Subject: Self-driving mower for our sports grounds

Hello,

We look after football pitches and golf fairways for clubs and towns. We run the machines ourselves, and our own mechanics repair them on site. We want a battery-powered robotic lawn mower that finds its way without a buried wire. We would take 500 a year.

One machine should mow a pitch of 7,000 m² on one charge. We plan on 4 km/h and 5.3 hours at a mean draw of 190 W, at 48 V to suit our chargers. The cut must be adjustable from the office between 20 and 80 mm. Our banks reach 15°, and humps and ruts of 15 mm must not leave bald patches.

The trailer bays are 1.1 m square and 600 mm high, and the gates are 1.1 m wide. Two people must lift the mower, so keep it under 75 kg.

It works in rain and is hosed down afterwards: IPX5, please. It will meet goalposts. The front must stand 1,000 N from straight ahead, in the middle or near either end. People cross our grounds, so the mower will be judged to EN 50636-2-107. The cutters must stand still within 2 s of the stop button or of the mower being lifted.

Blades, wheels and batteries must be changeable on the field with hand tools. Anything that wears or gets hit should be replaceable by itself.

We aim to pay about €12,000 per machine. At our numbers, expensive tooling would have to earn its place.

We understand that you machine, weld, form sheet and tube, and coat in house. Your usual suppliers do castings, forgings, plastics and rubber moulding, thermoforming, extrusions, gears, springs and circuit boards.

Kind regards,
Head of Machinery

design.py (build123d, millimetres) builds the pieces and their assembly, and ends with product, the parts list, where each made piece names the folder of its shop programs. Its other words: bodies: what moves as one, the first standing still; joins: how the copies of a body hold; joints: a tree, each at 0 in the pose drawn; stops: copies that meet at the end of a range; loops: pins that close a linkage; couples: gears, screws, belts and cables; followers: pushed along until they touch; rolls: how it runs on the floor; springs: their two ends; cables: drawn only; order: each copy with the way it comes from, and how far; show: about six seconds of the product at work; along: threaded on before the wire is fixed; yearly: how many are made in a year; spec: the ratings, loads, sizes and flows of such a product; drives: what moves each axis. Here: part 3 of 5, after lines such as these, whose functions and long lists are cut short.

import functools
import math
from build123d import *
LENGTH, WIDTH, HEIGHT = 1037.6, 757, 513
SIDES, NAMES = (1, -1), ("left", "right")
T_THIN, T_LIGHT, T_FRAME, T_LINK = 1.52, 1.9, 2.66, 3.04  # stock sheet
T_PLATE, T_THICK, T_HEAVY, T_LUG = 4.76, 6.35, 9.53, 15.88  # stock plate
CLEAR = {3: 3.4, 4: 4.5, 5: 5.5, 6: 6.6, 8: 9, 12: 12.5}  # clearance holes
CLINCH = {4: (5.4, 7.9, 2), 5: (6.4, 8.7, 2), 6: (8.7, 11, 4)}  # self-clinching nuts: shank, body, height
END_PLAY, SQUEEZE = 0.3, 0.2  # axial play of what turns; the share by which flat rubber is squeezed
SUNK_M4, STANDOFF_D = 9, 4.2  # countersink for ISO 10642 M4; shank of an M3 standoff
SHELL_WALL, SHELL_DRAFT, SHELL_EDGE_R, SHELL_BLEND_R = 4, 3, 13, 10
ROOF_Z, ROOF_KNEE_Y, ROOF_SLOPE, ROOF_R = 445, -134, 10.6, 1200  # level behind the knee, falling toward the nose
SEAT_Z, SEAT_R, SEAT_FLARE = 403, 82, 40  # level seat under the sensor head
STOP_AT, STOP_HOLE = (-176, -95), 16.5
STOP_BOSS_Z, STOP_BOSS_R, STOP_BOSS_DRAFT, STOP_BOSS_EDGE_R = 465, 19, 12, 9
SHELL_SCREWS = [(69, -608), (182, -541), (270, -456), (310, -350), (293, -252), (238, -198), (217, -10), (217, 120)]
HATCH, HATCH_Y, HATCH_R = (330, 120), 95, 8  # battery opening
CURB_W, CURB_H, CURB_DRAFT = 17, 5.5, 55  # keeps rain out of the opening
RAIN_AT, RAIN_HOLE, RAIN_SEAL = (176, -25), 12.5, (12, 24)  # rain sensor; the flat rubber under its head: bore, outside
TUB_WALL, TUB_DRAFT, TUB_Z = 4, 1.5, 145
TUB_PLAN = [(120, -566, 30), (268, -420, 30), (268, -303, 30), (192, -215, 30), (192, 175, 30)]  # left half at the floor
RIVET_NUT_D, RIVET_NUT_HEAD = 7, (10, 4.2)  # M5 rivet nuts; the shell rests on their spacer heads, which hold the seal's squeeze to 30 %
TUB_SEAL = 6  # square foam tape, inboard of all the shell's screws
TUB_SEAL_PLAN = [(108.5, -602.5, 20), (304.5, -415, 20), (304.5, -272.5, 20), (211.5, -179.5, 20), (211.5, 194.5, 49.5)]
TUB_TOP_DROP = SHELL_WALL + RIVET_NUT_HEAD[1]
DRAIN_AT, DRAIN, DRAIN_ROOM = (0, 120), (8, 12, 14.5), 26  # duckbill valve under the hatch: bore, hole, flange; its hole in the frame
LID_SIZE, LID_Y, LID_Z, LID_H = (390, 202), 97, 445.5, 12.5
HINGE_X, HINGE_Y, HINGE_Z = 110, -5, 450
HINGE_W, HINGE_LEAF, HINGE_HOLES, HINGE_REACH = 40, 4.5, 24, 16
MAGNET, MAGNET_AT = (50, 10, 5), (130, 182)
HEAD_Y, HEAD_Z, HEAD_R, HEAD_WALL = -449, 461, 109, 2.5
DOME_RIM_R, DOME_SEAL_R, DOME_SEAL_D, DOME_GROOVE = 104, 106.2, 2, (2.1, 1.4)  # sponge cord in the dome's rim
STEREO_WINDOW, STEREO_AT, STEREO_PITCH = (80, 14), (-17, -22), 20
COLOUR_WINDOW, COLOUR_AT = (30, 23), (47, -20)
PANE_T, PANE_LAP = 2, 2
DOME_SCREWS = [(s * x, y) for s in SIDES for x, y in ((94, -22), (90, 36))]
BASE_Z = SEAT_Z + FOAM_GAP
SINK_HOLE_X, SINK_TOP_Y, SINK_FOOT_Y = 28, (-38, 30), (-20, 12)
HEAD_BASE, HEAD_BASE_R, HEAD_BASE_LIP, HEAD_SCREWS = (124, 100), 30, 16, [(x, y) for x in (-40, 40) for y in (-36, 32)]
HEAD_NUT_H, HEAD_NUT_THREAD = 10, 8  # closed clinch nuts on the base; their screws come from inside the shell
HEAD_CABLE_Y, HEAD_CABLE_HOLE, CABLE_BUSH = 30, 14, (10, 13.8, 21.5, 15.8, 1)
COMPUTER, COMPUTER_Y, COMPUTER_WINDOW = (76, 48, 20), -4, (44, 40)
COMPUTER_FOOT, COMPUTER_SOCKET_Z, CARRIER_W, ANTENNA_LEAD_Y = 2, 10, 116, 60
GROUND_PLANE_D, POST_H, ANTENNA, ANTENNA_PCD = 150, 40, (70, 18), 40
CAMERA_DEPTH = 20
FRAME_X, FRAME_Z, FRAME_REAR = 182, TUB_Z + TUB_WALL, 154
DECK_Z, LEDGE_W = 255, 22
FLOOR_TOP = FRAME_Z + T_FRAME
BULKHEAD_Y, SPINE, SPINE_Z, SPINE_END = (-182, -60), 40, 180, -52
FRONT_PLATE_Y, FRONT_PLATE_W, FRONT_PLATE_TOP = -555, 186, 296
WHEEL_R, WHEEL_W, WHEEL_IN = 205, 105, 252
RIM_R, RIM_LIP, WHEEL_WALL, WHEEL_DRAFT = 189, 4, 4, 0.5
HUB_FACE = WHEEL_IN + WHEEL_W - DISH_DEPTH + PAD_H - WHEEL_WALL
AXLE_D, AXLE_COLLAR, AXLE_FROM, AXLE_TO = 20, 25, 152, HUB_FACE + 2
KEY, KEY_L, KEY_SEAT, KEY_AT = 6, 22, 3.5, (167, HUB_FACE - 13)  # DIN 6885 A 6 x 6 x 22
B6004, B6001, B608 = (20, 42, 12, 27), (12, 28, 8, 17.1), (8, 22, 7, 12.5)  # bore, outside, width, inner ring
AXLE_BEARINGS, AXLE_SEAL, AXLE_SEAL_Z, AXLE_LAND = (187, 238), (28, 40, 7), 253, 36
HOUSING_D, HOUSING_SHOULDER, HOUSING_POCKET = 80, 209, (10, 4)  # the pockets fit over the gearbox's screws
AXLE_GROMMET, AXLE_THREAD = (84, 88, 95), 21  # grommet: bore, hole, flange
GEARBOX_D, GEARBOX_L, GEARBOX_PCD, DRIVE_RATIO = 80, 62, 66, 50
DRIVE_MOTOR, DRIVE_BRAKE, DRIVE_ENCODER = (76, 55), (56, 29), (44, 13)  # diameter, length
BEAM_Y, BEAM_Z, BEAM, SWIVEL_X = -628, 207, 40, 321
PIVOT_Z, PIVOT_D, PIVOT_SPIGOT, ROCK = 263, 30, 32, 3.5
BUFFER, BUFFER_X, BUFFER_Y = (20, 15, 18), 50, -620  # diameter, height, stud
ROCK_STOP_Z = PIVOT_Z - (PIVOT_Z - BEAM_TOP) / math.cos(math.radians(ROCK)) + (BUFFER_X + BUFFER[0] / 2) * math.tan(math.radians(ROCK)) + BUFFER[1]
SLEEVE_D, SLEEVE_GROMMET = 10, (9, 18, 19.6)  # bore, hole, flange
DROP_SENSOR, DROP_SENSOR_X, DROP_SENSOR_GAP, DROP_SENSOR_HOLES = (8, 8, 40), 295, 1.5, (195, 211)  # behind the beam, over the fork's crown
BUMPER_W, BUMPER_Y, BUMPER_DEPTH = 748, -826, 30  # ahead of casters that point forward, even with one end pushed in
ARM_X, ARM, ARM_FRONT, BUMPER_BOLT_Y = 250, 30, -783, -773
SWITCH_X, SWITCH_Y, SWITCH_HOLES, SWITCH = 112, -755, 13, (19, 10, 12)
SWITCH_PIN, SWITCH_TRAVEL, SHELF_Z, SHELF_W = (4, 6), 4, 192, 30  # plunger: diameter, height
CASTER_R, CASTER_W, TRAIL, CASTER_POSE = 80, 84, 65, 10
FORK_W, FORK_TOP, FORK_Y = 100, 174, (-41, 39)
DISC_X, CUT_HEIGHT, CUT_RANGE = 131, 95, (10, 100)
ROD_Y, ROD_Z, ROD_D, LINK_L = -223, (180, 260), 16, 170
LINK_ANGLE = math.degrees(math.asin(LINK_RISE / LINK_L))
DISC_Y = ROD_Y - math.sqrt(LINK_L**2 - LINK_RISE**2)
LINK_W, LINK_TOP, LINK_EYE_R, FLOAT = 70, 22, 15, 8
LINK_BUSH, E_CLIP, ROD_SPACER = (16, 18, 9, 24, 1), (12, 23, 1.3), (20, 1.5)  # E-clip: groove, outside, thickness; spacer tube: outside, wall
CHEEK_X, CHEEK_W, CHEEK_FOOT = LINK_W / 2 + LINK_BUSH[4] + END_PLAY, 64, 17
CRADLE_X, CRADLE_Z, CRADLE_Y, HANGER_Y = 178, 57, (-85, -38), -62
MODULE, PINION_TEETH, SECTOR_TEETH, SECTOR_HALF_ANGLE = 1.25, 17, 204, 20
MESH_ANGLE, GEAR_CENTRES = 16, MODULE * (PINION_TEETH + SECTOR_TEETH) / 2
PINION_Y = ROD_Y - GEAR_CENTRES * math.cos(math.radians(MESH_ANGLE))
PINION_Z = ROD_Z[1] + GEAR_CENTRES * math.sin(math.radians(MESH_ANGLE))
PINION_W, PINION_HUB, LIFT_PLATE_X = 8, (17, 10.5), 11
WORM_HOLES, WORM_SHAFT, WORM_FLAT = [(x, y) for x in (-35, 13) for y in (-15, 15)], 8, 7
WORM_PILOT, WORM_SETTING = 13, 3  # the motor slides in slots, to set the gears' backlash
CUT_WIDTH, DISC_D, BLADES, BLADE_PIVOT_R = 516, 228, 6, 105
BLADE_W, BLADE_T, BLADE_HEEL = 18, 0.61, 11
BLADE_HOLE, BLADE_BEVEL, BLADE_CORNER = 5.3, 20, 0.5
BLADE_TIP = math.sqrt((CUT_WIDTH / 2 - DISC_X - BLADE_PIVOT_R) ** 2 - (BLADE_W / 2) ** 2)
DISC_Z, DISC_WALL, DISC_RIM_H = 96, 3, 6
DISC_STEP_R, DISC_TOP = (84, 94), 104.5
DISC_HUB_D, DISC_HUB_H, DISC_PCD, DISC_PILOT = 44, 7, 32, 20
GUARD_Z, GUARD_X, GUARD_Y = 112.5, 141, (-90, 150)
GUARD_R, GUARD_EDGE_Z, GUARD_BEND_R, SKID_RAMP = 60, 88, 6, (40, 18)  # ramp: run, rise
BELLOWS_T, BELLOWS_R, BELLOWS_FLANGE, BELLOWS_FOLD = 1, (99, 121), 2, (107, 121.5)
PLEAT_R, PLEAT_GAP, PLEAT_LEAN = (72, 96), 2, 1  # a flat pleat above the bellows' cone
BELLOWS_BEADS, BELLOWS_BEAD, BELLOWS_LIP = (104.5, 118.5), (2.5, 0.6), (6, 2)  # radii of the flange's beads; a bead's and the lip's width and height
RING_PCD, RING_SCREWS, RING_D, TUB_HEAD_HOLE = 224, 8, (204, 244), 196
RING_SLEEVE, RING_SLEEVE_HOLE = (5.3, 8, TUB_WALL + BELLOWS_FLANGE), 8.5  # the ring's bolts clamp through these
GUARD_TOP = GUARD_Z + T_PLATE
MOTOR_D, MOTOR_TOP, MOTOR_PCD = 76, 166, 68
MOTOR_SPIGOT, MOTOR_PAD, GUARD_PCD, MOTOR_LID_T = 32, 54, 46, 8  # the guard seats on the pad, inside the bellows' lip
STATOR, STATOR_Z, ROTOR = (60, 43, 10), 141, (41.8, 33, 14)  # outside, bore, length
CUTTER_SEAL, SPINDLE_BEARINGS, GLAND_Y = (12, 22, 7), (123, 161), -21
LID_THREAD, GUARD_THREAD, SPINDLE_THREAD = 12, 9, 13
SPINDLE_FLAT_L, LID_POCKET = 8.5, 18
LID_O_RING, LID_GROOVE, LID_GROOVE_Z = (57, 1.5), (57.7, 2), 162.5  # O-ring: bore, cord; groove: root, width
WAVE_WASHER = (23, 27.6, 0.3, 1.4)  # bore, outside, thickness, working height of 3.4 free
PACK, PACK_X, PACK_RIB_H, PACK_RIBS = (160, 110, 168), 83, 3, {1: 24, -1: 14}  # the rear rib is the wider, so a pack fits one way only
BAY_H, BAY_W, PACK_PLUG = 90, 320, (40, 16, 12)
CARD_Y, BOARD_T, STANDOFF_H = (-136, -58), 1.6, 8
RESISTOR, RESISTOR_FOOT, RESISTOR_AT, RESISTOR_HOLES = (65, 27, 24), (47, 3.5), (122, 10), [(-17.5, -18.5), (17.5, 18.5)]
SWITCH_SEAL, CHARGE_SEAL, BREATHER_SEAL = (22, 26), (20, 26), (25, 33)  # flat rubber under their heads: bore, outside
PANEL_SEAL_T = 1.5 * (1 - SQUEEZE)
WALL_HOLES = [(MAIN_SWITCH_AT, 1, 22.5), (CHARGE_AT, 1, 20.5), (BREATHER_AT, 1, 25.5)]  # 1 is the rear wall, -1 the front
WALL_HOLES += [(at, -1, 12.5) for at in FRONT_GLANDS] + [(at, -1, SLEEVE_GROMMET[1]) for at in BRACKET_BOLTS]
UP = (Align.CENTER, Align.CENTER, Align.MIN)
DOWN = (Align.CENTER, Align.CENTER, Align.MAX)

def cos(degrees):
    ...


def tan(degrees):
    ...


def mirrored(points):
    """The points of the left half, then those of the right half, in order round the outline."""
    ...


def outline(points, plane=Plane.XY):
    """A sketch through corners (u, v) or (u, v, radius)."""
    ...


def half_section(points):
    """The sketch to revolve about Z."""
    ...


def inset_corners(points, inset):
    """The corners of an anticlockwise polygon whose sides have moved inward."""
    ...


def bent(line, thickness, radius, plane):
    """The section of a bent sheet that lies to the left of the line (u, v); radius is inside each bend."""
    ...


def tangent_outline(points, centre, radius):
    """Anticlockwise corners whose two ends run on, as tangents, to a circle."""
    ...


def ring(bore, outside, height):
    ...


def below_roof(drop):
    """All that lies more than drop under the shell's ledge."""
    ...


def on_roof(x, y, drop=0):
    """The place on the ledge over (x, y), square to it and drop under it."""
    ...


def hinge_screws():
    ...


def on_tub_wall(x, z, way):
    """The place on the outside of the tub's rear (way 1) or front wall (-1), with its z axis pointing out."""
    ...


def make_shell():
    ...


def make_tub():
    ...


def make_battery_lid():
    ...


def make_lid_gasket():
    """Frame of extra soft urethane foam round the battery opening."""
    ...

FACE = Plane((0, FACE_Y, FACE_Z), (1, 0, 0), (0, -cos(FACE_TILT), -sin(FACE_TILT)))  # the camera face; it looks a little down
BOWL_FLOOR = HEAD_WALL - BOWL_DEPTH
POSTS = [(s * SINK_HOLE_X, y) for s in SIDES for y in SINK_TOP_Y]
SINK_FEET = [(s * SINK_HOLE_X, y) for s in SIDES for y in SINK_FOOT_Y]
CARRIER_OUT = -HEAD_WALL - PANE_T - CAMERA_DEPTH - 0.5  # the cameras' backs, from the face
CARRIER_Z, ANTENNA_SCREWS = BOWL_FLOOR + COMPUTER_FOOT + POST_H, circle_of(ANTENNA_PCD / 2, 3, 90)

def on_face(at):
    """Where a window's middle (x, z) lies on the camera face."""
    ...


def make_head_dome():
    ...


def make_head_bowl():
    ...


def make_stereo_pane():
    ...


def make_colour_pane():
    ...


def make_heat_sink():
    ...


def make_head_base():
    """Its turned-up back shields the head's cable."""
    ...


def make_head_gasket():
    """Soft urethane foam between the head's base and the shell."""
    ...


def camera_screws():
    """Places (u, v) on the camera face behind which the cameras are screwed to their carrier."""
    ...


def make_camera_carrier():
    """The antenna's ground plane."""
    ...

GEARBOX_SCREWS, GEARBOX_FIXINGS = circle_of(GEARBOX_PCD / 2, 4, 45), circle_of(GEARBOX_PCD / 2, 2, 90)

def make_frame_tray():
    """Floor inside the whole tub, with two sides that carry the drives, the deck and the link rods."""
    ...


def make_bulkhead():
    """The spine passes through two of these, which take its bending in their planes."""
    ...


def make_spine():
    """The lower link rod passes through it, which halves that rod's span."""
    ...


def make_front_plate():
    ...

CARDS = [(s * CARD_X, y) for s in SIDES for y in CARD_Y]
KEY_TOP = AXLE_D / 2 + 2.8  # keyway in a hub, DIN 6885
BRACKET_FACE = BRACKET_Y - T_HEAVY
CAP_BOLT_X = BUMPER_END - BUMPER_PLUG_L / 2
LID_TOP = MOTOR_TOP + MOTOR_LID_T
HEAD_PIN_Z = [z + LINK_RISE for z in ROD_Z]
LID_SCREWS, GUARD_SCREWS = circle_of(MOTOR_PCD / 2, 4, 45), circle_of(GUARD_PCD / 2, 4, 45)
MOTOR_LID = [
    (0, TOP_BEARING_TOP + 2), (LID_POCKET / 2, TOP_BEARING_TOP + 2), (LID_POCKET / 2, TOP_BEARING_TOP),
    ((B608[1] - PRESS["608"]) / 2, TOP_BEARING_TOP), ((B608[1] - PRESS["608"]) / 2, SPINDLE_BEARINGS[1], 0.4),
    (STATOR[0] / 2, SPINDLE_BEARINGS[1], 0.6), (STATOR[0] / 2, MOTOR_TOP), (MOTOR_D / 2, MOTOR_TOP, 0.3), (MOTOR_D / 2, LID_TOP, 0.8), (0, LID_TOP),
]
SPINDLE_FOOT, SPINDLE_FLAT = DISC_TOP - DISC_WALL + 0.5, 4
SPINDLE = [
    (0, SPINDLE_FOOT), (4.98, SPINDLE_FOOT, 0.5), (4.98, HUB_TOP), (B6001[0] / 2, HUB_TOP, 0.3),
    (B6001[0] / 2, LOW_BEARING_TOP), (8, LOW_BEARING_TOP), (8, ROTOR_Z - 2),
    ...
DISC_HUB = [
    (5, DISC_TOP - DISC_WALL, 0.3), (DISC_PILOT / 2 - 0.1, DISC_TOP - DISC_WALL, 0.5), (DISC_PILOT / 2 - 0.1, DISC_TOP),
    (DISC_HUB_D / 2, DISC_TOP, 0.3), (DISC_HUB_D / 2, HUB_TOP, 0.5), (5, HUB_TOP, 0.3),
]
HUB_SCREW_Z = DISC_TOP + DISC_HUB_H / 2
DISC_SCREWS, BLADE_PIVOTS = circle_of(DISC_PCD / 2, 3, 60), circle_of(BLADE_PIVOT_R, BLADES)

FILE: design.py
def make_motor_lid():
    with BuildPart() as lid:
        revolve(half_section(MOTOR_LID), Axis.Z)
        with Locations((0, 0, LID_GROOVE_Z)):
            add(ring(LID_GROOVE[0], MOTOR_D, LID_GROOVE[1]), mode=Mode.SUBTRACT)
        with Locations([(*at, LID_TOP) for at in LID_SCREWS]):
            Cylinder(CLEAR[4] / 2, MOTOR_LID_T, align=DOWN, mode=Mode.SUBTRACT)
        with Locations((0, GLAND_Y, LID_TOP)):
            Cylinder(6, LID_TOP - SPINDLE_BEARINGS[1], align=DOWN, mode=Mode.SUBTRACT)  # M12 x 1.5 gland
    return lid.part


def make_spindle():
    with BuildPart() as spindle:
        revolve(half_section(SPINDLE), Axis.Z)
        with Locations((SPINDLE_FLAT, 0, SPINDLE_FOOT)):
            Box(5, 12, SPINDLE_FLAT_L, align=(Align.MIN, Align.CENTER, Align.MIN), mode=Mode.SUBTRACT)
        with Locations((0, 0, SPINDLE_FOOT)):
            Cylinder(2.5, SPINDLE_THREAD, align=UP, mode=Mode.SUBTRACT)  # M5
    return spindle.part


def make_disc_hub():
    with BuildPart() as hub:
        revolve(half_section(DISC_HUB), Axis.Z)
        with Locations([(*at, DISC_TOP) for at in DISC_SCREWS]):
            Cylinder(2, DISC_HUB_H, align=UP, mode=Mode.SUBTRACT)
        with Locations((0, 0, HUB_SCREW_Z)):
            Cylinder(2, DISC_HUB_D, rotation=(0, 90, 0), align=UP, mode=Mode.SUBTRACT)  # M4 set screw on the spindle's flat
    return hub.part


def make_cutting_disc():
    rim, flat = DISC_D / 2, DISC_Z + DISC_WALL
    section = [
        (DISC_PILOT / 2, DISC_TOP - DISC_WALL), (DISC_STEP_R[0] - 1, DISC_TOP - DISC_WALL, 3), (DISC_STEP_R[1] - 1, DISC_Z), (rim, DISC_Z), (rim, DISC_Z + 2),
        (rim - 0.2, DISC_Z + DISC_RIM_H, 0.8), (rim - 2.4, DISC_Z + DISC_RIM_H, 0.8), (rim - 2.6, flat, 1),
        (DISC_STEP_R[1], flat, 3), (DISC_STEP_R[0], DISC_TOP, 3), (DISC_PILOT / 2, DISC_TOP),
    ]
    with BuildPart() as disc:
        revolve(outline(section, Plane.XZ), Axis.Z)
        with Locations([(*at, DISC_Z) for at in BLADE_PIVOTS]):
            Cone(5.1, 4.9, DISC_RIM_H + 1, align=UP)  # bosses for the blade screws' inserts
            Cylinder(2.5, DISC_RIM_H + 1, align=UP, mode=Mode.SUBTRACT)
        with Locations([(*at, DISC_TOP) for at in DISC_SCREWS]):
            Cylinder(CLEAR[4] / 2, DISC_WALL, align=DOWN, mode=Mode.SUBTRACT)
    return disc.part


def blade_blank():
    with BuildPart() as blank:
        with BuildSketch():
            with Locations(((BLADE_TIP - BLADE_HEEL) / 2, 0)):
                RectangleRounded(BLADE_TIP + BLADE_HEEL, BLADE_W, BLADE_CORNER)
            Circle(BLADE_HOLE / 2, mode=Mode.SUBTRACT)
        extrude(amount=BLADE_T)
    return blank.part


def make_blade():
    """Razor blade with two ground edges, so that the disc can run either way."""
    run = BLADE_T / tan(BLADE_BEVEL)
    with BuildPart() as blade:
        add(blade_blank())
        extrude(outline(mirrored([(BLADE_W / 2, 0), (BLADE_W / 2 - run, BLADE_T)]), Plane.YZ), amount=2 * BLADE_W, both=True, mode=Mode.INTERSECT)
    return blade.part


def disc_guard(side):
    """Plate over the disc, turned down outside the blades; that edge is the skid on which the head rides over a bump."""
    front, rear = GUARD_Y
    with BuildPart() as guard:
        extrude(bent(
            [(GUARD_X, GUARD_EDGE_Z), (GUARD_X, GUARD_TOP), (-GUARD_R, GUARD_TOP)], T_PLATE, GUARD_BEND_R, Plane.XZ.offset(-rear),
        ), amount=rear - front)
        with BuildSketch():
            Circle(GUARD_R)
            add(outline(tangent_outline([(70, front, 20), (GUARD_X, front), (GUARD_X, rear), (110, rear, 20)], (0, 0), GUARD_R)))
            Circle(MOTOR_SPIGOT / 2 + 0.15, mode=Mode.SUBTRACT)
        extrude(amount=GUARD_TOP, mode=Mode.INTERSECT)
        ramp = [(front, GUARD_EDGE_Z), (front + SKID_RAMP[0], GUARD_EDGE_Z), (front, GUARD_EDGE_Z + SKID_RAMP[1])]
        extrude(outline(ramp, Plane.YZ), amount=GUARD_X, mode=Mode.SUBTRACT)
        fillet(guard.edges().filter_by(Axis.X).group_by(Axis.Z)[0], 10)
        with Locations([Location((*at, GUARD_Z), (180, 0, 0)) for at in GUARD_SCREWS]):
            CounterSinkHole(CLEAR[4] / 2, SUNK_M4 / 2, T_PLATE, 90)
        if side < 0:
            mirror(guard.part, Plane.YZ, mode=Mode.REPLACE)
    return guard.part


def make_left_guard():
    return disc_guard(1)


def make_right_guard():
    return disc_guard(-1)


def bellows_line():
    """The bellows' inner side (r, z), from the tub down to the motor."""
    (neck, rim), z = PLEAT_R, TUB_Z - BELLOWS_FLANGE + BELLOWS_T
    line = [(BELLOWS_R[1], z), (BELLOWS_R[0], z)]
    for r, turn in ((neck, PLEAT_GAP + 2 * BELLOWS_T), (rim, PLEAT_GAP), (neck, PLEAT_GAP + 2 * BELLOWS_T)):
        line += [(r, z - PLEAT_LEAN), (r, z - PLEAT_LEAN - turn)]
        z -= PLEAT_LEAN + turn
    fold, foot = BELLOWS_FOLD[0] - BELLOWS_T, GUARD_TOP + BELLOWS_T
    return [*line, (fold, BELLOWS_FOLD[1]), (fold, foot), (MOTOR_PAD / 2, foot)]


def make_bellows():
    """Seals the tub round a cutting head; 11 N of the head's 22 draw it out to the lowest cut. Drawn folded, its beads and its lip not yet squeezed."""
    width, height = BELLOWS_BEAD
    with BuildPart() as bellows:
        revolve(bent(bellows_line(), BELLOWS_T, [0, *[0.8] * 8], Plane.XZ), Axis.Z)
        with Locations((0, 0, GUARD_TOP)):
            add(ring(MOTOR_PAD, MOTOR_PAD + 2 * BELLOWS_LIP[0], BELLOWS_LIP[1]))
        for r in BELLOWS_BEADS:
            revolve(half_section([(r + x, z) for x, z in mirrored([(width / 2, TUB_Z), (width / 2 - height, TUB_Z + height)])]), Axis.Z)
        with Locations((0, 0, TUB_Z - BELLOWS_FLANGE)):
            add(ring(RING_D[0], 2 * BELLOWS_R[1], BELLOWS_FLANGE))
            with PolarLocations(RING_PCD / 2, RING_SCREWS):
                Cylinder(RING_SLEEVE[1] / 2, BELLOWS_FLANGE, align=UP, mode=Mode.SUBTRACT)
    return bellows.part


def make_bellows_ring():
    with BuildPart() as clamp:
        add(ring(*RING_D, T_LINK))
        with PolarLocations(RING_PCD / 2, RING_SCREWS):
            Cylinder(CLEAR[5] / 2, T_LINK, align=UP, mode=Mode.SUBTRACT)
    return clamp.part


def make_head_cheek():
    """One of two uprights that tie a motor to its links."""
    outer, top = CHEEK_X + T_LINK, HEAD_PIN_Z[1] + LINK_EYE_R
    with BuildPart() as cheek:
        extrude(bent([(CHEEK_FOOT, LID_TOP), (outer, LID_TOP), (outer, top)], T_LINK, T_LINK, Plane.XZ), amount=CHEEK_W / 2, both=True)
        with BuildSketch(Plane.YZ):
            add(outline(mirrored([(CHEEK_W / 2, LID_TOP), (CHEEK_W / 2, LID_TOP + 24, 10), (LINK_EYE_R, top, 10)])))
            with Locations([(0, z) for z in HEAD_PIN_Z]):
                Circle(CLEAR[5] / 2, mode=Mode.SUBTRACT)
        extrude(amount=outer, mode=Mode.INTERSECT)
        with Locations([(*at, LID_TOP) for at in LID_SCREWS]):
            Cylinder(CLEAR[4] / 2, T_LINK, align=UP, mode=Mode.SUBTRACT)
    return cheek.part


# ---------------------------------------------------------------- standard parts

HEX = {3: 5.5, 4: 7, 5: 8, 6: 10, 8: 13, 12: 18}  # across flats
KEY_SIZE = {3: 2.5, 4: 3, 5: 4, 6: 5}
WASHER = {5: (5.3, 10, 1), 6: (6.4, 12, 1.6), 12: (13, 24, 2.5)}  # ISO 7089
LARGE_WASHER, PENNY_WASHER, END_WASHER = (5.3, 15, 1.2), (5.3, 25, 1.5), (8.4, 28, 5)  # ISO 7093 M5; M5 x 25; shaft end washer M8
SCREW_SEAL, SEALING_WASHER = (8.25, 11, 1), (4, 8, 1)  # the steel ring of a bonded seal M6; rubber washer M4


def hexagon(flats, z, height):
    with BuildPart() as prism:
        with BuildSketch(Plane.XY.offset(z)):
            RegularPolygon(flats / 2, 6, major_radius=False)
        extrude(amount=height)
    return prism.part


def screw(d, length, head, socket=0, start=0):
    """A shank along -z under a turned head [(r, z), ...], with a hexagon socket."""
    top = max(p[1] for p in head)
    with BuildPart() as part:
        revolve(half_section([(0, -length), (d / 2, -length, d / 10), (d / 2, start), *head, (0, top)]), Axis.Z)
        if socket:
            add(hexagon(socket, top - 0.55 * (top - start), top - start), mode=Mode.SUBTRACT)
    return part.part


def cap_screw(d, length):
    r = {3: 2.75, 4: 3.5, 5: 4.25, 6: 5}[d]
    return screw(d, length, [(r, 0), (r, d, d / 10)], KEY_SIZE[d])


def button_screw(d, length, flange=0):
    r, h = 0.95 * d, 0.55 * d
    rim = [(flange / 2, 0), (flange / 2, 0.15 * h + 0.4), (0.9 * r, 0.15 * h + 0.6)] if flange else [(r, 0), (r, 0.15 * h), (0.9 * r, 0.4 * h)]
    return screw(d, length, [*rim, (0.7 * r, 0.75 * h), (0.42 * r, h)], KEY_SIZE[d] - 0.5 - 0.5 * (d > 4))


def sunk_screw(d, length):
    return screw(d, length, [(1.12 * d, 0)], KEY_SIZE[d] - 0.5, start=-0.62 * d)


def pan_screw(d, length):
    return screw(d, length, [(0.94 * d, 0), (0.94 * d, 0.45 * d), (0.6 * d, 0.8 * d)], 0.5 * d)


def hex_bolt(d, length):
    height = {5: 3.5, 6: 4, 8: 5.3, 12: 7.5}[d]
    with BuildPart() as bolt:
        add(hexagon(HEX[d], 0, height))
        revolve(half_section([(0, 0), (0.58 * HEX[d], 0), (0.58 * HEX[d], height, 0.07 * HEX[d]), (0, height)]), Axis.Z, mode=Mode.INTERSECT)
        revolve(half_section([(0, -length), (d / 2, -length, 0.6), (d / 2, 0), (0, 0)]), Axis.Z)
    return bolt.part


def make_nose_bolt():
    """DIN 6921 M6."""
    with BuildPart() as bolt:
        add(turned((0, -12), (3, -12, 0.6), (3, 0), (7.1, 0), (7.1, 1.1), (4.5, 2.4), (0, 2.4)))
        add(hexagon(HEX[6], 0, 6.6))
    return bolt.part


def make_shell_screw():
    return screw(5, 25, [(5.5, 0), (5.5, 0.8), (4.2, 1.6)], 3)


def nut(d, insert=False):
    """ISO 4032, or with a nylon insert ISO 7040."""
    height, whole = {6: (5.2, 7), 12: (10.8, 14.4)}[d]
    with BuildPart() as part:
        add(hexagon(HEX[d], 0, height))
        if insert:
            revolve(half_section([(0, 0), (0.47 * HEX[d], 0), (0.47 * HEX[d], whole, 0.07 * HEX[d]), (0, whole)]), Axis.Z)
        Cylinder(d / 2, whole, align=UP, mode=Mode.SUBTRACT)
    return part.part


def set_screw(d, length):
    with BuildPart() as part:
        revolve(half_section([(0, -length), (d / 2, -length, 0.5), (d / 2, 0), (0, 0)]), Axis.Z)
        add(hexagon(d / 2, -d / 2, d), mode=Mode.SUBTRACT)
    return part.part


def turned(*points):
    with BuildPart() as part:
        revolve(half_section(points), Axis.Z)
    return part.part


def clinch_nut(d):
    shank, body, height = CLINCH[d]
    return turned((d / 2, -0.9), (shank / 2, -0.9), (shank / 2, 0), (body / 2, 0), (body / 2, height), (d / 2, height))


def make_head_nut():
    shank, body, _ = CLINCH[5]
    return turned(
        (2.5, -0.9), (shank / 2, -0.9), (shank / 2, 0), (body / 2, 0), (body / 2, HEAD_NUT_H, 0.6),
        (0, HEAD_NUT_H), (0, HEAD_NUT_THREAD), (2.5, HEAD_NUT_THREAD),
    )

def make_rivet_nut():
    r, (head, height) = RIVET_NUT_D / 2, RIVET_NUT_HEAD
    return turned((2.5, -14.5), (r, -14.5, 0.4), (r, 0), (head / 2, 0), (head / 2, height), (2.8, height), (2.8, -9), (2.5, -9))


def make_tub_seal():
    """One unbroken loop of foam tape on the tub's flange, under the flat of the shell's ledge."""
    edge = mirrored(TUB_SEAL_PLAN)
    with BuildPart() as seal:
        extrude(outline(edge) - outline(inset_corners(edge, TUB_SEAL)), amount=HEIGHT)
        add(below_roof(TUB_TOP_DROP - TUB_SEAL), mode=Mode.INTERSECT)
        add(below_roof(TUB_TOP_DROP), mode=Mode.SUBTRACT)
    return seal.part


def make_wave_washer():
    """Three waves, at their working height."""
    bore, outside, thickness, height = WAVE_WASHER
    with BuildPart() as wave:
        for turn in range(0, 121, 15):
            with BuildSketch(Plane.XZ.rotated((0, 0, turn))):
                with Locations(((bore + outside) / 4, (height + (height - thickness) * cos(3 * turn)) / 2)):
                    Rectangle((outside - bore) / 2, thickness)
        loft(ruled=True)
        add([Rot(0, 0, turn) * wave.part for turn in (120, 240)])
    return wave.part


def bush(bore, outside, length, flange, thickness):
    return turned(
        (bore / 2, thickness - length), (outside / 2, thickness - length, 0.4),
        (outside / 2, 0), (flange / 2, 0), (flange / 2, thickness), (bore / 2, thickness),
    )


def inner_ring(bearing):
    bore, _, width, inner = bearing
    return turned((bore / 2, 0, 0.3), (inner / 2, 0), (inner / 2, width), (bore / 2, width, 0.3))


def outer_ring(bearing):
    """With the balls and the seals, which stand back from the faces."""
    _, outside, width, inner = bearing
    race = outside / 2 - 0.35 * (outside - inner) / 2
    return turned(
        (inner / 2 + 0.05, 0.4), (race, 0.4), (race, 0), (outside / 2, 0, 0.3),
        (outside / 2, width, 0.3), (race, width), (race, width - 0.4), (inner / 2 + 0.05, width - 0.4),
    )


def lip_seal(shaft, outside, width):
    r, rim = shaft / 2, outside / 2
    return turned(
        (r + 0.8, 0), (rim, 0), (rim, width, 0.4), (rim - 1.4, width), (rim - 1.4, 1.4), (r + 2.2, 1.4),
        (r + 2.2, width - 1.5), (r + 0.6, width - 1.5), (r, width - 2.6), (r, width - 3),
    )


def make_axle_grommet():
    """Sits in the tub's wall; its lip, 76 across when free, is stretched over the axle housing."""
    r, lip = AXLE_GROMMET[0] / 2, HOUSING_D / 2 - 0.3
    with BuildPart() as seal:
        add(grommet(*AXLE_GROMMET, TUB_WALL))
        add(turned((r + 1, 0.5), (r + 1, 2.5), (lip + 1.5, 5), (lip + 1.5, 8), (lip, 8), (lip, 4.2)))
    return seal.part


def make_drain_valve():
    """Lets water out of the tub, and none in."""
    r = DRAIN[0] / 2
    with BuildPart() as valve:
        add(grommet(*DRAIN, TUB_WALL))
        add(turned((r, 0), (r, -2.5), (0, -7.5), (0, -9), (1, -9), (r + 1.2, -2.5), (r + 1.2, 0)))
    return valve.part


def make_e_clip():
    groove, outside, thickness = E_CLIP
    with BuildPart() as clip:
        add(ring(groove, outside, thickness))
        extrude(outline([(0, -groove / 2), (outside, -groove * 0.7), (outside, groove * 0.7), (0, groove / 2)]), amount=thickness, mode=Mode.SUBTRACT)
    return clip.part


def make_key():
    with BuildPart() as key:
        with BuildSketch(Plane.YZ):
            SlotOverall(KEY_L, KEY, rotation=90)
        extrude(amount=KEY)
    return key.part


def make_gland():
    """M12 x 1.5."""
    with BuildPart() as gland:
        add(hexagon(15, 0, 3.5))
        add(turned((0, -8), (6, -8), (6, 5.5), (8.35, 5.5), (8.35, 21, 2.4), (0, 21)))
        Cylinder(3.25, 60, mode=Mode.SUBTRACT)
    return gland.part


def panel_nut(d, flats, height=3):
    with BuildPart() as part:
        add(hexagon(flats, 0, height))
        Cylinder(d / 2, height, align=UP, mode=Mode.SUBTRACT)
    return part.part


def hex_post(height, stud):
    with BuildPart() as post:
        add(hexagon(HEX[4], 0, height))
        Cylinder(2, stud, align=DOWN)
        with Locations((0, 0, height)):
            Cylinder(2, 10, align=DOWN, mode=Mode.SUBTRACT)
    return post.part


# ---------------------------------------------------------------- bought units

GEARBOX_FACE = FRAME_X - T_FRAME
GEARBOX_BACK = GEARBOX_FACE - GEARBOX_L
MOTOR_BACK = GEARBOX_BACK - DRIVE_MOTOR[1]
BRAKE_BACK = MOTOR_BACK - DRIVE_BRAKE[1]


def make_drive_gearbox():
    """Two planetary stages; its pilot closes the axle housing and holds the inner bearing."""
    r, pilot, end = GEARBOX_D / 2, B6004[1] / 2 - 0.02, AXLE_BEARINGS[0] - END_PLAY
    with BuildPart() as gearbox:
        revolve(half_section([
            (10, GEARBOX_BACK), (r, GEARBOX_BACK, 1), (r, GEARBOX_FACE, 1), (pilot, GEARBOX_FACE), (pilot, end, 0.5),
            (18, end), (18, AXLE_FROM - 2), (r - 8, AXLE_FROM - 2), (r - 8, GEARBOX_BACK + 5), (10, GEARBOX_BACK + 5),
        ]), Axis.Z)
        with Locations([(*at, GEARBOX_FACE) for at in GEARBOX_SCREWS]):
            Cylinder(3, 14, align=DOWN, mode=Mode.SUBTRACT)
        with Locations([(*at, GEARBOX_FACE) for at in GEARBOX_FIXINGS]):
            Cylinder(2.5, 12, align=DOWN, mode=Mode.SUBTRACT)
    return gearbox.part


def make_drive_output():
    """Planet carrier with a keyed hollow shaft."""
    end = AXLE_BEARINGS[0] - 3
    with BuildPart() as output:
        revolve(half_section([
            (0, GEARBOX_BACK + 20), (6.5, GEARBOX_BACK + 20), (6.5, GEARBOX_BACK + 6), (31.5, GEARBOX_BACK + 6), (31.5, AXLE_FROM - 2.2),
            (17.95, AXLE_FROM - 2.2), (17.95, end), (AXLE_D / 2, end, 0.8), (AXLE_D / 2, AXLE_FROM - 1), (0, AXLE_FROM - 1),
        ]), Axis.Z)
        with Locations((0, 0, AXLE_FROM)):
            Box(KEY_TOP, KEY, end - AXLE_FROM, align=(Align.MIN, Align.CENTER, Align.MIN), mode=Mode.SUBTRACT)
    return output.part


def make_drive_stator():
    r = DRIVE_MOTOR[0] / 2
    return turned(
        (4.05, MOTOR_BACK), (r, MOTOR_BACK, 2), (r, GEARBOX_BACK), (6.05, GEARBOX_BACK),
        (6.05, GEARBOX_BACK - 7), (21.5, GEARBOX_BACK - 7), (21.5, MOTOR_BACK + 7), (4.05, MOTOR_BACK + 7),
    )


def make_drive_rotor():
    """With the sun gear at one end, and the brake's and the encoder's seat at the other."""
    return turned(
        (0, BRAKE_BACK - 8), (4, BRAKE_BACK - 8), (4, MOTOR_BACK + 7.2), (21, MOTOR_BACK + 7.2),
        (21, GEARBOX_BACK - 7.2), (6, GEARBOX_BACK - 7.2), (6, GEARBOX_BACK + 19), (0, GEARBOX_BACK + 19),
    )


def make_drive_brake():
    r = DRIVE_BRAKE[0] / 2
    return turned(
        (4.5, BRAKE_BACK), (r, BRAKE_BACK, 1), (r, MOTOR_BACK - 11), (r - 6, MOTOR_BACK - 11),
        (r - 6, MOTOR_BACK - 4), (r, MOTOR_BACK - 4), (r, MOTOR_BACK), (4.5, MOTOR_BACK),
    )


def make_drive_encoder():
    r, back = DRIVE_ENCODER[0] / 2, BRAKE_BACK - DRIVE_ENCODER[1]
    return turned((0, back), (r, back, 2), (r, BRAKE_BACK), (4.5, BRAKE_BACK), (4.5, BRAKE_BACK - 9), (0, BRAKE_BACK - 9))


def make_worm_gearbox():
    """The mounting face lies on z = 0; the motor points to -x."""
    with BuildPart() as gearbox:
        with Locations((-11, 0)):
            Box(58, 40, 33, align=DOWN)
        fillet(gearbox.edges().filter_by(Axis.Z), 3)
        Cylinder(WORM_PILOT / 2, 1, align=UP)
        with Locations((0, 0, 1)):
            Cylinder(WORM_SHAFT / 2 + 0.03, 26, align=DOWN, mode=Mode.SUBTRACT)
        with Locations(WORM_HOLES):
            Cylinder(2, 6.5, align=DOWN, mode=Mode.SUBTRACT)
    return gearbox.part


def make_worm_motor():
    return turned((0, 0), (15.75, 0), (15.75, 52, 1), (13, 52), (13, 64, 1), (0, 64))


def make_worm_shaft():
    """Drawn about the pinion, which it enters from +z."""
    face = LIFT_PLATE_X + T_PLATE
    with BuildPart() as shaft:
        revolve(half_section([(0, face - 15), (WORM_SHAFT / 2 - 0.01, face - 15, 0.5), (WORM_SHAFT / 2 - 0.01, face + 23.9), (0, face + 23.9)]), Axis.Z)
        with Locations((WORM_FLAT - WORM_SHAFT / 2, 0, face - 15)):
            Box(3, WORM_SHAFT, 12, align=(Align.MIN, Align.CENTER, Align.MIN), mode=Mode.SUBTRACT)
    return shaft.part


STATOR_SLOTS, SLOT, SLOT_R = 18, (4.6, 4.4), 25.2


def make_cutter_stator():
    with BuildPart() as stack:
        add(ring(STATOR[1], STATOR[0], STATOR[2]))
        with PolarLocations(STATOR[1] / 2, STATOR_SLOTS):
            Box(3, 1.2, STATOR[2], align=UP, mode=Mode.SUBTRACT)
        with PolarLocations(SLOT_R, STATOR_SLOTS):
            Box(*SLOT, STATOR[2], align=UP, mode=Mode.SUBTRACT)
    return stack.part


def make_cutter_windings():
    """The coils; their upper end carries the Hall sensors' board."""
    inner, outer, tall = STATOR[1] / 2 + 1.3, STATOR[0] / 2 - 1.8, 4.5
    with BuildPart() as windings:
        revolve(half_section([(inner, -tall, 1.3), (outer, -tall, 1.3), (outer, 0), (inner, 0)]), Axis.Z)
        revolve(half_section([(inner, STATOR[2]), (outer, STATOR[2]), (outer, STATOR[2] + tall + 1.2, 1.3), (inner, STATOR[2] + tall + 1.2)]), Axis.Z)
        with PolarLocations(SLOT_R, STATOR_SLOTS):
            Box(*SLOT, STATOR[2], align=UP)
    return windings.part


def make_blade_screw():
    """Its shoulder leaves the blade free."""
    gap = DISC_Z - CUT_HEIGHT
    return screw(4, gap + 7, [(2.5, -gap), (2.5, 0), (4.5, 0), (4.5, 3, 0.8)], 3, start=-gap)


def make_stop_body():
    return turned((0, -34), (7, -34), (7, -16), (8, -16), (8, 0), (11, 0), (11, 9, 1), (5.1, 9), (5.1, -4), (0, -4))


def make_stop_head():
    with BuildPart() as head:
        revolve(outline([(0, 0), (5, 0), (5, 12.5), (12.5, 12.5), (15.5, 15, 1), (15.5, 19.5, 2.5), (9, 21.5), (0, 22)], Plane.XZ), Axis.Z)
    return head.part


def make_rain_sensor():
    return turned((0, -18), (6, -18), (6, 0), (14, 0), (14, 2.5, 1.5), (0, 2.5))


def make_main_switch():
    return turned((0, -24), (10, -24), (10, -14), (11, -14), (11, 0), (13, 0), (13, 2.5, 1), (8, 2.5), (8, 3.5), (0, 3.5))


def make_charge_socket():
    return turned((0, -24), (8, -24), (8, -12), (10, -12), (10, 0), (13, 0), (13, 9, 1.5), (0, 9))


def make_breather():
    """Lets the air pass that the bellows pump."""
    return turned((9, -12), (12.5, -12, 0.6), (12.5, 0), (16.5, 0), (16.5, 11, 2), (0, 11), (0, 8), (9, 8))


def hinge_leaf(side):
    """One leaf of a friction hinge about the x axis: the shell's (-1) or the lid's (1)."""
    with BuildPart() as leaf:
        with Locations((0, 0, side * (HINGE_LEAF / 2 + 0.5))):
            Box(HINGE_W, HINGE_REACH + 4, HINGE_LEAF, align=(Align.CENTER, Align.MIN, Align.CENTER))
        Cylinder(5.3, HINGE_W, rotation=(0, 90, 0), mode=Mode.SUBTRACT)
        knuckles = [(0, HINGE_W / 2)] if side > 0 else [(s * HINGE_W * 3 / 8, HINGE_W / 4) for s in SIDES]
        for x, width in knuckles:
            with Locations((x, 0, 0)):
                Cylinder(4.9, width, rotation=(0, 90, 0))
            with Locations((x, 0, side * (HINGE_LEAF / 2 + 0.5))):
                Box(width, 8, HINGE_LEAF, align=(Align.CENTER, Align.MIN, Align.CENTER))
        Cylinder(2, HINGE_W, rotation=(0, 90, 0), mode=Mode.SUBTRACT if side > 0 else Mode.ADD)
        with Locations([(k * HINGE_HOLES / 2, HINGE_REACH) for k in (-1, 1)]):
            Cylinder(2, 4 * HINGE_LEAF, mode=Mode.SUBTRACT)
    return leaf.part


def camera(size, lenses, screws):
    """A camera module behind a pane: its back on z = 0, with a recess for each lens."""
    with BuildPart() as module:
        with BuildSketch():
            RectangleRounded(*size, 4)
        extrude(amount=CAMERA_DEPTH)
        with Locations([(*at, CAMERA_DEPTH) for at in lenses]):
            Cylinder(6, 4, align=DOWN, mode=Mode.SUBTRACT)
        with Locations(screws):
            Cylinder(1.5, 7, align=UP, mode=Mode.SUBTRACT)
    return module.part


def make_lens():
    return turned((0, 0), (6, 0), (6, 4, 0.5), (3.6, 4), (2.6, 2.8), (1.5, 3.3), (0, 3.5))


def make_computer():
    with BuildPart() as computer:
        with BuildSketch():
            add(outline(mirrored([(SINK_HOLE_X + 6, SINK_TOP_Y[0] - 5, 5), (SINK_HOLE_X + 6, SINK_TOP_Y[1] + 5, 5)])))
            with Locations(POSTS):
                Circle(CLEAR[4] / 2, mode=Mode.SUBTRACT)
            with Locations((0, HEAD_CABLE_Y)):
                Circle(HEAD_CABLE_HOLE / 2 + 1, mode=Mode.SUBTRACT)
        extrude(amount=COMPUTER_FOOT)
        with Locations((0, COMPUTER_Y, 0)):
            Box(*COMPUTER, align=UP)
            Box(COMPUTER_WINDOW[0] - 3, COMPUTER_WINDOW[1] - 3, HEAD_WALL, align=DOWN)  # heat spreader
        with Locations((0, HEAD_CABLE_Y - 3, COMPUTER[2])):
            Box(16, 20, COMPUTER[2] - COMPUTER_SOCKET_Z, align=DOWN)  # socket of the head's cable
    return computer.part


def make_antenna():
    with BuildPart() as antenna:
        add(turned((0, 0), (ANTENNA[0] / 2, 0), (ANTENNA[0] / 2, 10), (ANTENNA[0] / 2 - 10, 10), (ANTENNA[0] / 2 - 10, ANTENNA[1], 1), (0, ANTENNA[1])))
        with Locations(ANTENNA_SCREWS):
            Cylinder(1.5, 7, align=UP, mode=Mode.SUBTRACT)
    return antenna.part


def make_battery_pack():
    with BuildPart() as pack:
        Box(*PACK, align=UP)
        fillet(pack.edges().filter_by(Axis.Z), 8)
        chamfer(pack.edges().group_by(Axis.Z)[0] + pack.edges().group_by(Axis.Z)[-1], 2.5)
        for way, width in PACK_RIBS.items():
            with Locations((0, way * PACK[1] / 2, 20)):
                Box(width, 2 * PACK_RIB_H, BAY_H + 20, align=UP)
        with Locations((0, 0, PACK[2])):
            Box(110, 22, 26, align=UP)  # handle
            Box(90, 22, 18, align=UP, mode=Mode.SUBTRACT)
        Box(PACK[0] - 16, PACK[1] - 24, 5, align=UP, mode=Mode.SUBTRACT)
        Box(PACK_PLUG[0] + 0.4, PACK_PLUG[1] + 0.4, PACK_PLUG[2] + 2, align=UP, mode=Mode.SUBTRACT)
    return pack.part


def make_battery_socket():
    with BuildPart() as socket:
        Box(68, 20, 5, align=UP)
        with Locations((0, 0, -12)):
            Box(*PACK_PLUG[:2], 12 + T_LIGHT + PACK_PLUG[2] + 2, align=UP)
        with Locations([(x, 0) for x in (-29, 29)]):
            Cylinder(2, 5, align=UP, mode=Mode.SUBTRACT)
    return socket.part


def make_bumper_switch():
    with BuildPart() as switch:
        Box(*SWITCH, align=UP)
        with Locations([(k * SWITCH_HOLES / 2, 0) for k in (-1, 1)]):
            Cylinder(CLEAR[3] / 2, SWITCH[2], align=UP, mode=Mode.SUBTRACT)
        with Locations((0, 0, SWITCH[2])):
            Cylinder(SWITCH_PIN[0] / 2 + 0.05, 6 + SWITCH_TRAVEL, align=DOWN, mode=Mode.SUBTRACT)
    return switch.part


def make_switch_plunger():
    r, height = SWITCH_PIN[0] / 2, SWITCH_PIN[1]
    with BuildPart() as plunger:
        revolve(outline([(0, -6), (r, -6), (r, height, r - 0.05), (0, height)], Plane.XZ), Axis.Z)
    return plunger.part


def make_drop_sensor():
    """It looks down, from z = 0."""
    with BuildPart() as sensor:
        Box(*DROP_SENSOR, align=UP)
        with Locations([(0, 0, z - FORK_TOP - DROP_SENSOR_GAP) for z in DROP_SENSOR_HOLES]):
            Cylinder(CLEAR[3] / 2, DROP_SENSOR[1], rotation=(90, 0, 0), mode=Mode.SUBTRACT)
    return sensor.part


def make_brake_resistor():
    with BuildPart() as resistor:
        Box(*RESISTOR, align=UP)
        chamfer(resistor.edges().filter_by(Axis.X).group_by(Axis.Z)[-1], 5)
        Box(RESISTOR[0], *RESISTOR_FOOT, align=UP)
        with Locations(RESISTOR_HOLES):
            Cylinder(CLEAR[4] / 2, RESISTOR_FOOT[1], align=UP, mode=Mode.SUBTRACT)
    return resistor.part


def make_rock_buffer():
    d, height, stud = BUFFER
    return turned((0, -height), (d / 2, -height), (d / 2, 0), (3, 0), (3, stud, 0.5), (0, stud))


def make_home_sensor():
    return turned((0, 0), (4, 0), (4, 34), (3, 34), (3, 40), (0, 40))


def grommet(bore, hole, flange, sheet):
    half = [(bore / 2, -2.5, 0.6), (flange / 2, -2.5, 0.6), (flange / 2, 0), (hole / 2, 0)]
    return turned(*half, *[(r, sheet - z, *chamfer) for r, z, *chamfer in reversed(half)])


# ---------------------------------------------------------------- places

FLIP = Rot(180, 0, 0)
ALONG_X, ALONG_Y = Plane.YZ.location, Plane.XZ.location  # z turns to +x; z turns to -y
HEAD_AT = Pos(0, HEAD_Y, HEAD_Z)
CAMERA_BACK = HEAD_AT * FACE.offset(CARRIER_OUT).location
DRIVES = [Plane((0, 0, WHEEL_R), (0, s, 0), (s, 0, 0)).location for s in SIDES]
WHEELS = [drive * Pos(0, 0, WHEEL_IN) for drive in DRIVES]
WHEEL_FACE = HUB_FACE + WHEEL_WALL
HOUSING_SCREWS = [drive * Pos(*at, HOUSING_SHOULDER) for drive in DRIVES for at in GEARBOX_SCREWS]
SWIVELS = [Pos(s * SWIVEL_X, BEAM_Y) for s in SIDES]
FORKS = [swivel * Rot(0, 0, CASTER_POSE) for swivel in SWIVELS]
CASTERS = [fork * Plane((0, TRAIL, CASTER_R), (0, s, 0), (s, 0, 0)).location for fork, s in zip(FORKS, SIDES)]  # z points outward
HALVES = [caster * turn for caster in CASTERS for turn in (Pos(), FLIP)]
PIVOT_AT = Pos(0, BRACKET_FACE, PIVOT_Z) * ALONG_Y
BUMPER_BOLTS = [Pos(s * ARM_X, BUMPER_BOLT_Y, BEAM_Z) for s in SIDES]
CAP_BOLTS = [Pos(s * CAP_BOLT_X, BUMPER_Y + BUMPER_DEPTH / 2, BEAM_Z) for s in SIDES]
SWITCHES = [Pos(s * SWITCH_X, SWITCH_Y, SHELF_Z + T_LINK) for s in SIDES]
DROP_SENSORS = [Pos(s * DROP_SENSOR_X, BEAM_Y + (BEAM + DROP_SENSOR[1]) / 2, FORK_TOP + DROP_SENSOR_GAP) for s in SIDES]
CRADLE_AT = Pos(0, ROD_Y, ROD_Z[1]) * Rot(-LINK_ANGLE, 0, 0)
LINKS = [Pos(s * DISC_X, ROD_Y, z) * Rot(-LINK_ANGLE, 0, 0) for s in SIDES for z in ROD_Z]  # left lower, left upper, right lower, right upper
HANGERS = [CRADLE_AT * Pos(s * DISC_X, HANGER_Y) for s in SIDES]
PINION_AT = Pos(0, PINION_Y, PINION_Z) * ALONG_X * Rot(0, 0, (180 + (LINK_ANGLE - MESH_ANGLE) * SECTOR_TEETH) / PINION_TEETH - MESH_ANGLE)
WORM_AT = Plane((LIFT_PLATE_X + T_PLATE, PINION_Y, PINION_Z), (0, 1, 0), (-1, 0, 0)).location
HEADS = [Pos(s * DISC_X, DISC_Y) for s in SIDES]
DISCS = [head * Rot(0, 0, turn) for head, turn in zip(HEADS, (5, -5))]
BLADE_PLACES = [disc * Rot(0, 0, 360 * k / BLADES) * Pos(BLADE_PIVOT_R, 0, CUT_HEIGHT) for disc in DISCS for k in range(BLADES)]
RINGS = [Pos(s * DISC_X, round(DISC_Y)) for s in SIDES]
HINGES = [Pos(s * HINGE_X, HINGE_Y, HINGE_Z) for s in SIDES]
STOP, RAIN = Pos(*STOP_AT, STOP_BOSS_Z), Pos(*RAIN_AT, ROOF_Z)
WALL_PARTS = [on_tub_wall(*at, way) for at, way, _ in WALL_HOLES]
MAIN_SWITCH, CHARGE_SOCKET, BREATHER = WALL_PARTS[:3]
GLANDS, SLEEVE_GROMMETS = WALL_PARTS[3:6], WALL_PARTS[6:]
INSIDE, ON_SEAL = Pos(0, 0, -TUB_WALL) * FLIP, Pos(0, 0, PANEL_SEAL_T)  # from a place on the tub's outside to its nut, and to the top of its seal
AXLE_WALL_X = TUB_PLAN[-1][0] + (WHEEL_R - TUB_Z) * tan(TUB_DRAFT)
AXLE_HOLES = [Location((s * AXLE_WALL_X, 0, WHEEL_R), (0, s * (90 + TUB_DRAFT), 0)) for s in SIDES]
BUFFERS = [Pos(s * BUFFER_X, BUFFER_Y, ROCK_STOP_Z) for s in SIDES]
RING_Z = FRAME_Z - RING_SLEEVE[2] - T_LINK
BOARD_Z = DECK_Z + STANDOFF_H
CARD_PLACES = [Pos(x, y, BOARD_Z) * Rot(0, 0, 180 * (x < 0)) for x, y in CARDS]  # left disc, left wheel, right disc, right wheel
STEREO_SCREWS = [(u - on_face(STEREO_AT)[0], v) for u, v in camera_screws()[:2]]
COLOUR_SCREWS = [(u - on_face(COLOUR_AT)[0], v - on_face(COLOUR_AT)[1]) for u, v in camera_screws()[2:]]
MODULE_SCREWS = [CAMERA_BACK * Pos(*at, -T_THIN) for at in camera_screws()] + [HEAD_AT * Pos(*at, CARRIER_Z) for at in ANTENNA_SCREWS]
STEREO_LENSES = [(k * STEREO_PITCH, 0) for k in (-1, 0, 1)]


def sideways(place, s, x):
    """At x to the side s of a place, with z pointing that way."""
    return place * Plane((s * x, 0, 0), (0, s, 0), (s, 0, 0)).location


def copies(piece, places):
    return [place * piece for place in places]


if __name__ == "__main__":
    assembly = Compound(children=[
        Location() * make_tub(),  # Tub-1
        *copies(make_rivet_nut(), [on_roof(x, y, TUB_TOP_DROP) for x, y in mirrored(SHELL_SCREWS)]),  # Rivet nut
        Location() * make_tub_seal(),  # Tub seal-1
        BREATHER * ring(*BREATHER_SEAL, PANEL_SEAL_T),  # Breather seal-1
        BREATHER * ON_SEAL * make_breather(),  # Breather-1
        BREATHER * INSIDE * panel_nut(25, 32, 5),  # Breather nut-1
        Pos(*DRAIN_AT, TUB_Z) * make_drain_valve(),  # Drain valve-1
        *copies(grommet(*SLEEVE_GROMMET, TUB_WALL), [place * FLIP for place in SLEEVE_GROMMETS]),  # Sleeve grommet
        *copies(make_axle_grommet(), [place * FLIP for place in AXLE_HOLES]),  # Axle grommet
        MAIN_SWITCH * ring(*SWITCH_SEAL, PANEL_SEAL_T),  # Main switch seal-1
        MAIN_SWITCH * ON_SEAL * make_main_switch(),  # Main switch-1
        MAIN_SWITCH * INSIDE * panel_nut(22, 25),  # Main switch nut-1
        CHARGE_SOCKET * ring(*CHARGE_SEAL, PANEL_SEAL_T),  # Charge socket seal-1
        CHARGE_SOCKET * ON_SEAL * make_charge_socket(),  # Charge socket-1
        CHARGE_SOCKET * INSIDE * panel_nut(20, 24),  # Charge socket nut-1
        *copies(make_gland(), [*[head * Pos(0, GLAND_Y, LID_TOP) for head in HEADS], *GLANDS]),  # Gland
        *copies(panel_nut(12, 15), [Pos(*RAIN_AT, ROOF_Z - SHELL_WALL) * FLIP, *[place * INSIDE for place in GLANDS]]),  # Lock nut
        Location() * make_shell(),  # Shell-1
        *copies(make_shell_screw(), [on_roof(x, y) for x, y in mirrored(SHELL_SCREWS)]),  # Shell screw
        STOP * make_stop_body(),  # Stop button-1
        STOP * make_stop_head(),  # Stop button head-1
        STOP * Pos(0, 0, -SHELL_WALL) * FLIP * panel_nut(16, 19),  # Stop button nut-1
        RAIN * ring(*RAIN_SEAL, PANEL_SEAL_T),  # Rain sensor seal-1
        RAIN * ON_SEAL * make_rain_sensor(),  # Rain sensor-1
        Pos(0, LID_Y, LID_Z) * make_battery_lid(),  # Battery lid-1
        Pos(0, HATCH_Y, ROOF_Z + CURB_H) * make_lid_gasket(),  # Lid gasket-1
        *copies(hinge_leaf(-1), HINGES),  # Hinge base
        *copies(hinge_leaf(1), HINGES),  # Hinge leaf
        *copies(button_screw(4, 8), [Pos(*at, ROOF_Z - SHELL_WALL) * FLIP for at in hinge_screws()]),  # Hinge screw
        *copies(ring(*SEALING_WASHER), [Pos(*at, LID_Z + LID_H) for at in hinge_screws()]),  # Lid washer
        *copies(button_screw(4, 8), [Pos(*at, LID_Z + LID_H + (1 - SQUEEZE) * SEALING_WASHER[2]) for at in hinge_screws()]),  # Lid screw
        *copies(Box(*MAGNET, align=UP), [Pos(s * MAGNET_AT[0], MAGNET_AT[1], z) for z in (ROOF_Z, HINGE_Z) for s in SIDES]),  # Magnet

        Pos(0, HEAD_Y, SEAT_Z) * make_head_gasket(),  # Head gasket-1
        *copies(ring(*WASHER[5]), [Pos(x, HEAD_Y + y, SEAT_Z) for x, y in HEAD_SCREWS]),  # Gasket washer
        Pos(0, HEAD_Y, BASE_Z) * make_head_base(),  # Head base-1
        *copies(make_head_nut(), [Pos(x, HEAD_Y + y, BASE_Z + T_LINK) for x, y in HEAD_SCREWS]),  # Head nut
        *copies(ring(*LARGE_WASHER), [Pos(x, HEAD_Y + y, SEAT_Z - SHELL_WALL) * FLIP for x, y in HEAD_SCREWS]),  # Head washer
        *copies(cap_screw(5, 14), [Pos(x, HEAD_Y + y, SEAT_Z - SHELL_WALL - LARGE_WASHER[2]) * FLIP for x, y in HEAD_SCREWS]),  # Head screw
        Pos(0, HEAD_Y, BASE_Z + T_LINK) * make_heat_sink(),  # Heat sink-1
        *copies(sunk_screw(4, 10), [Pos(x, HEAD_Y + y, BASE_Z) * FLIP for x, y in SINK_FEET]),  # Sink screw
        HEAD_AT * make_head_bowl(),  # Head bowl-1
        HEAD_AT * FACE.location * Pos(*on_face(STEREO_AT), -HEAD_WALL - PANE_T) * make_stereo_pane(),  # Stereo pane-1
        HEAD_AT * FACE.location * Pos(*on_face(COLOUR_AT), -HEAD_WALL - PANE_T) * make_colour_pane(),  # Colour pane-1
        HEAD_AT * Pos(0, HEAD_CABLE_Y, BOWL_FLOOR) * bush(*CABLE_BUSH),  # Cable bush-1
        HEAD_AT * Pos(0, 0, BOWL_FLOOR) * make_computer(),  # Navigation computer-1
        *copies(hex_post(POST_H, 12), [HEAD_AT * Pos(*at, BOWL_FLOOR + COMPUTER_FOOT) for at in POSTS]),  # Post
        HEAD_AT * make_camera_carrier(),  # Camera carrier-1
        *copies(cap_screw(4, 8), [HEAD_AT * Pos(*at, CARRIER_Z + T_THIN) for at in POSTS]),  # Carrier screw
        CAMERA_BACK * Pos(*on_face(STEREO_AT)) * camera((86, 18), STEREO_LENSES, STEREO_SCREWS),  # Stereo camera-1
        *copies(make_lens(), [CAMERA_BACK * Pos(*on_face(STEREO_AT)) * Pos(*at, CAMERA_DEPTH - 4) for at in STEREO_LENSES]),  # Stereo lens
        CAMERA_BACK * Pos(*on_face(COLOUR_AT)) * camera((29, 23), [(0, 0)], COLOUR_SCREWS),  # Colour camera-1
        CAMERA_BACK * Pos(*on_face(COLOUR_AT), CAMERA_DEPTH - 4) * make_lens(),  # Colour lens-1
        HEAD_AT * Pos(0, 0, CARRIER_Z + T_THIN) * make_antenna(),  # Antenna-1
        *copies(cap_screw(3, 6), [place * FLIP for place in MODULE_SCREWS]),  # Module screw
        HEAD_AT * Pos(0, 0, DOME_GROOVE[1] - DOME_SEAL_D / 2) * Torus(DOME_SEAL_R, DOME_SEAL_D / 2),  # Dome seal-1
        HEAD_AT * make_head_dome(),  # Head dome-1
        *copies(pan_screw(3.5, 13), [HEAD_AT * Pos(*at, -HEAD_WALL) * FLIP for at in DOME_SCREWS]),  # Dome screw

        Location() * make_frame_tray(),  # Frame tray-1
        *copies(make_bulkhead(), [Pos(0, y + T_FRAME, FLOOR_TOP) * ALONG_Y for y in BULKHEAD_Y]),  # Bulkhead
        Pos(0, SPINE_END, SPINE_Z) * ALONG_Y * make_spine(),  # Spine-1
        Pos(0, FRONT_PLATE_Y + T_HEAVY) * ALONG_Y * make_front_plate(),  # Front plate-1
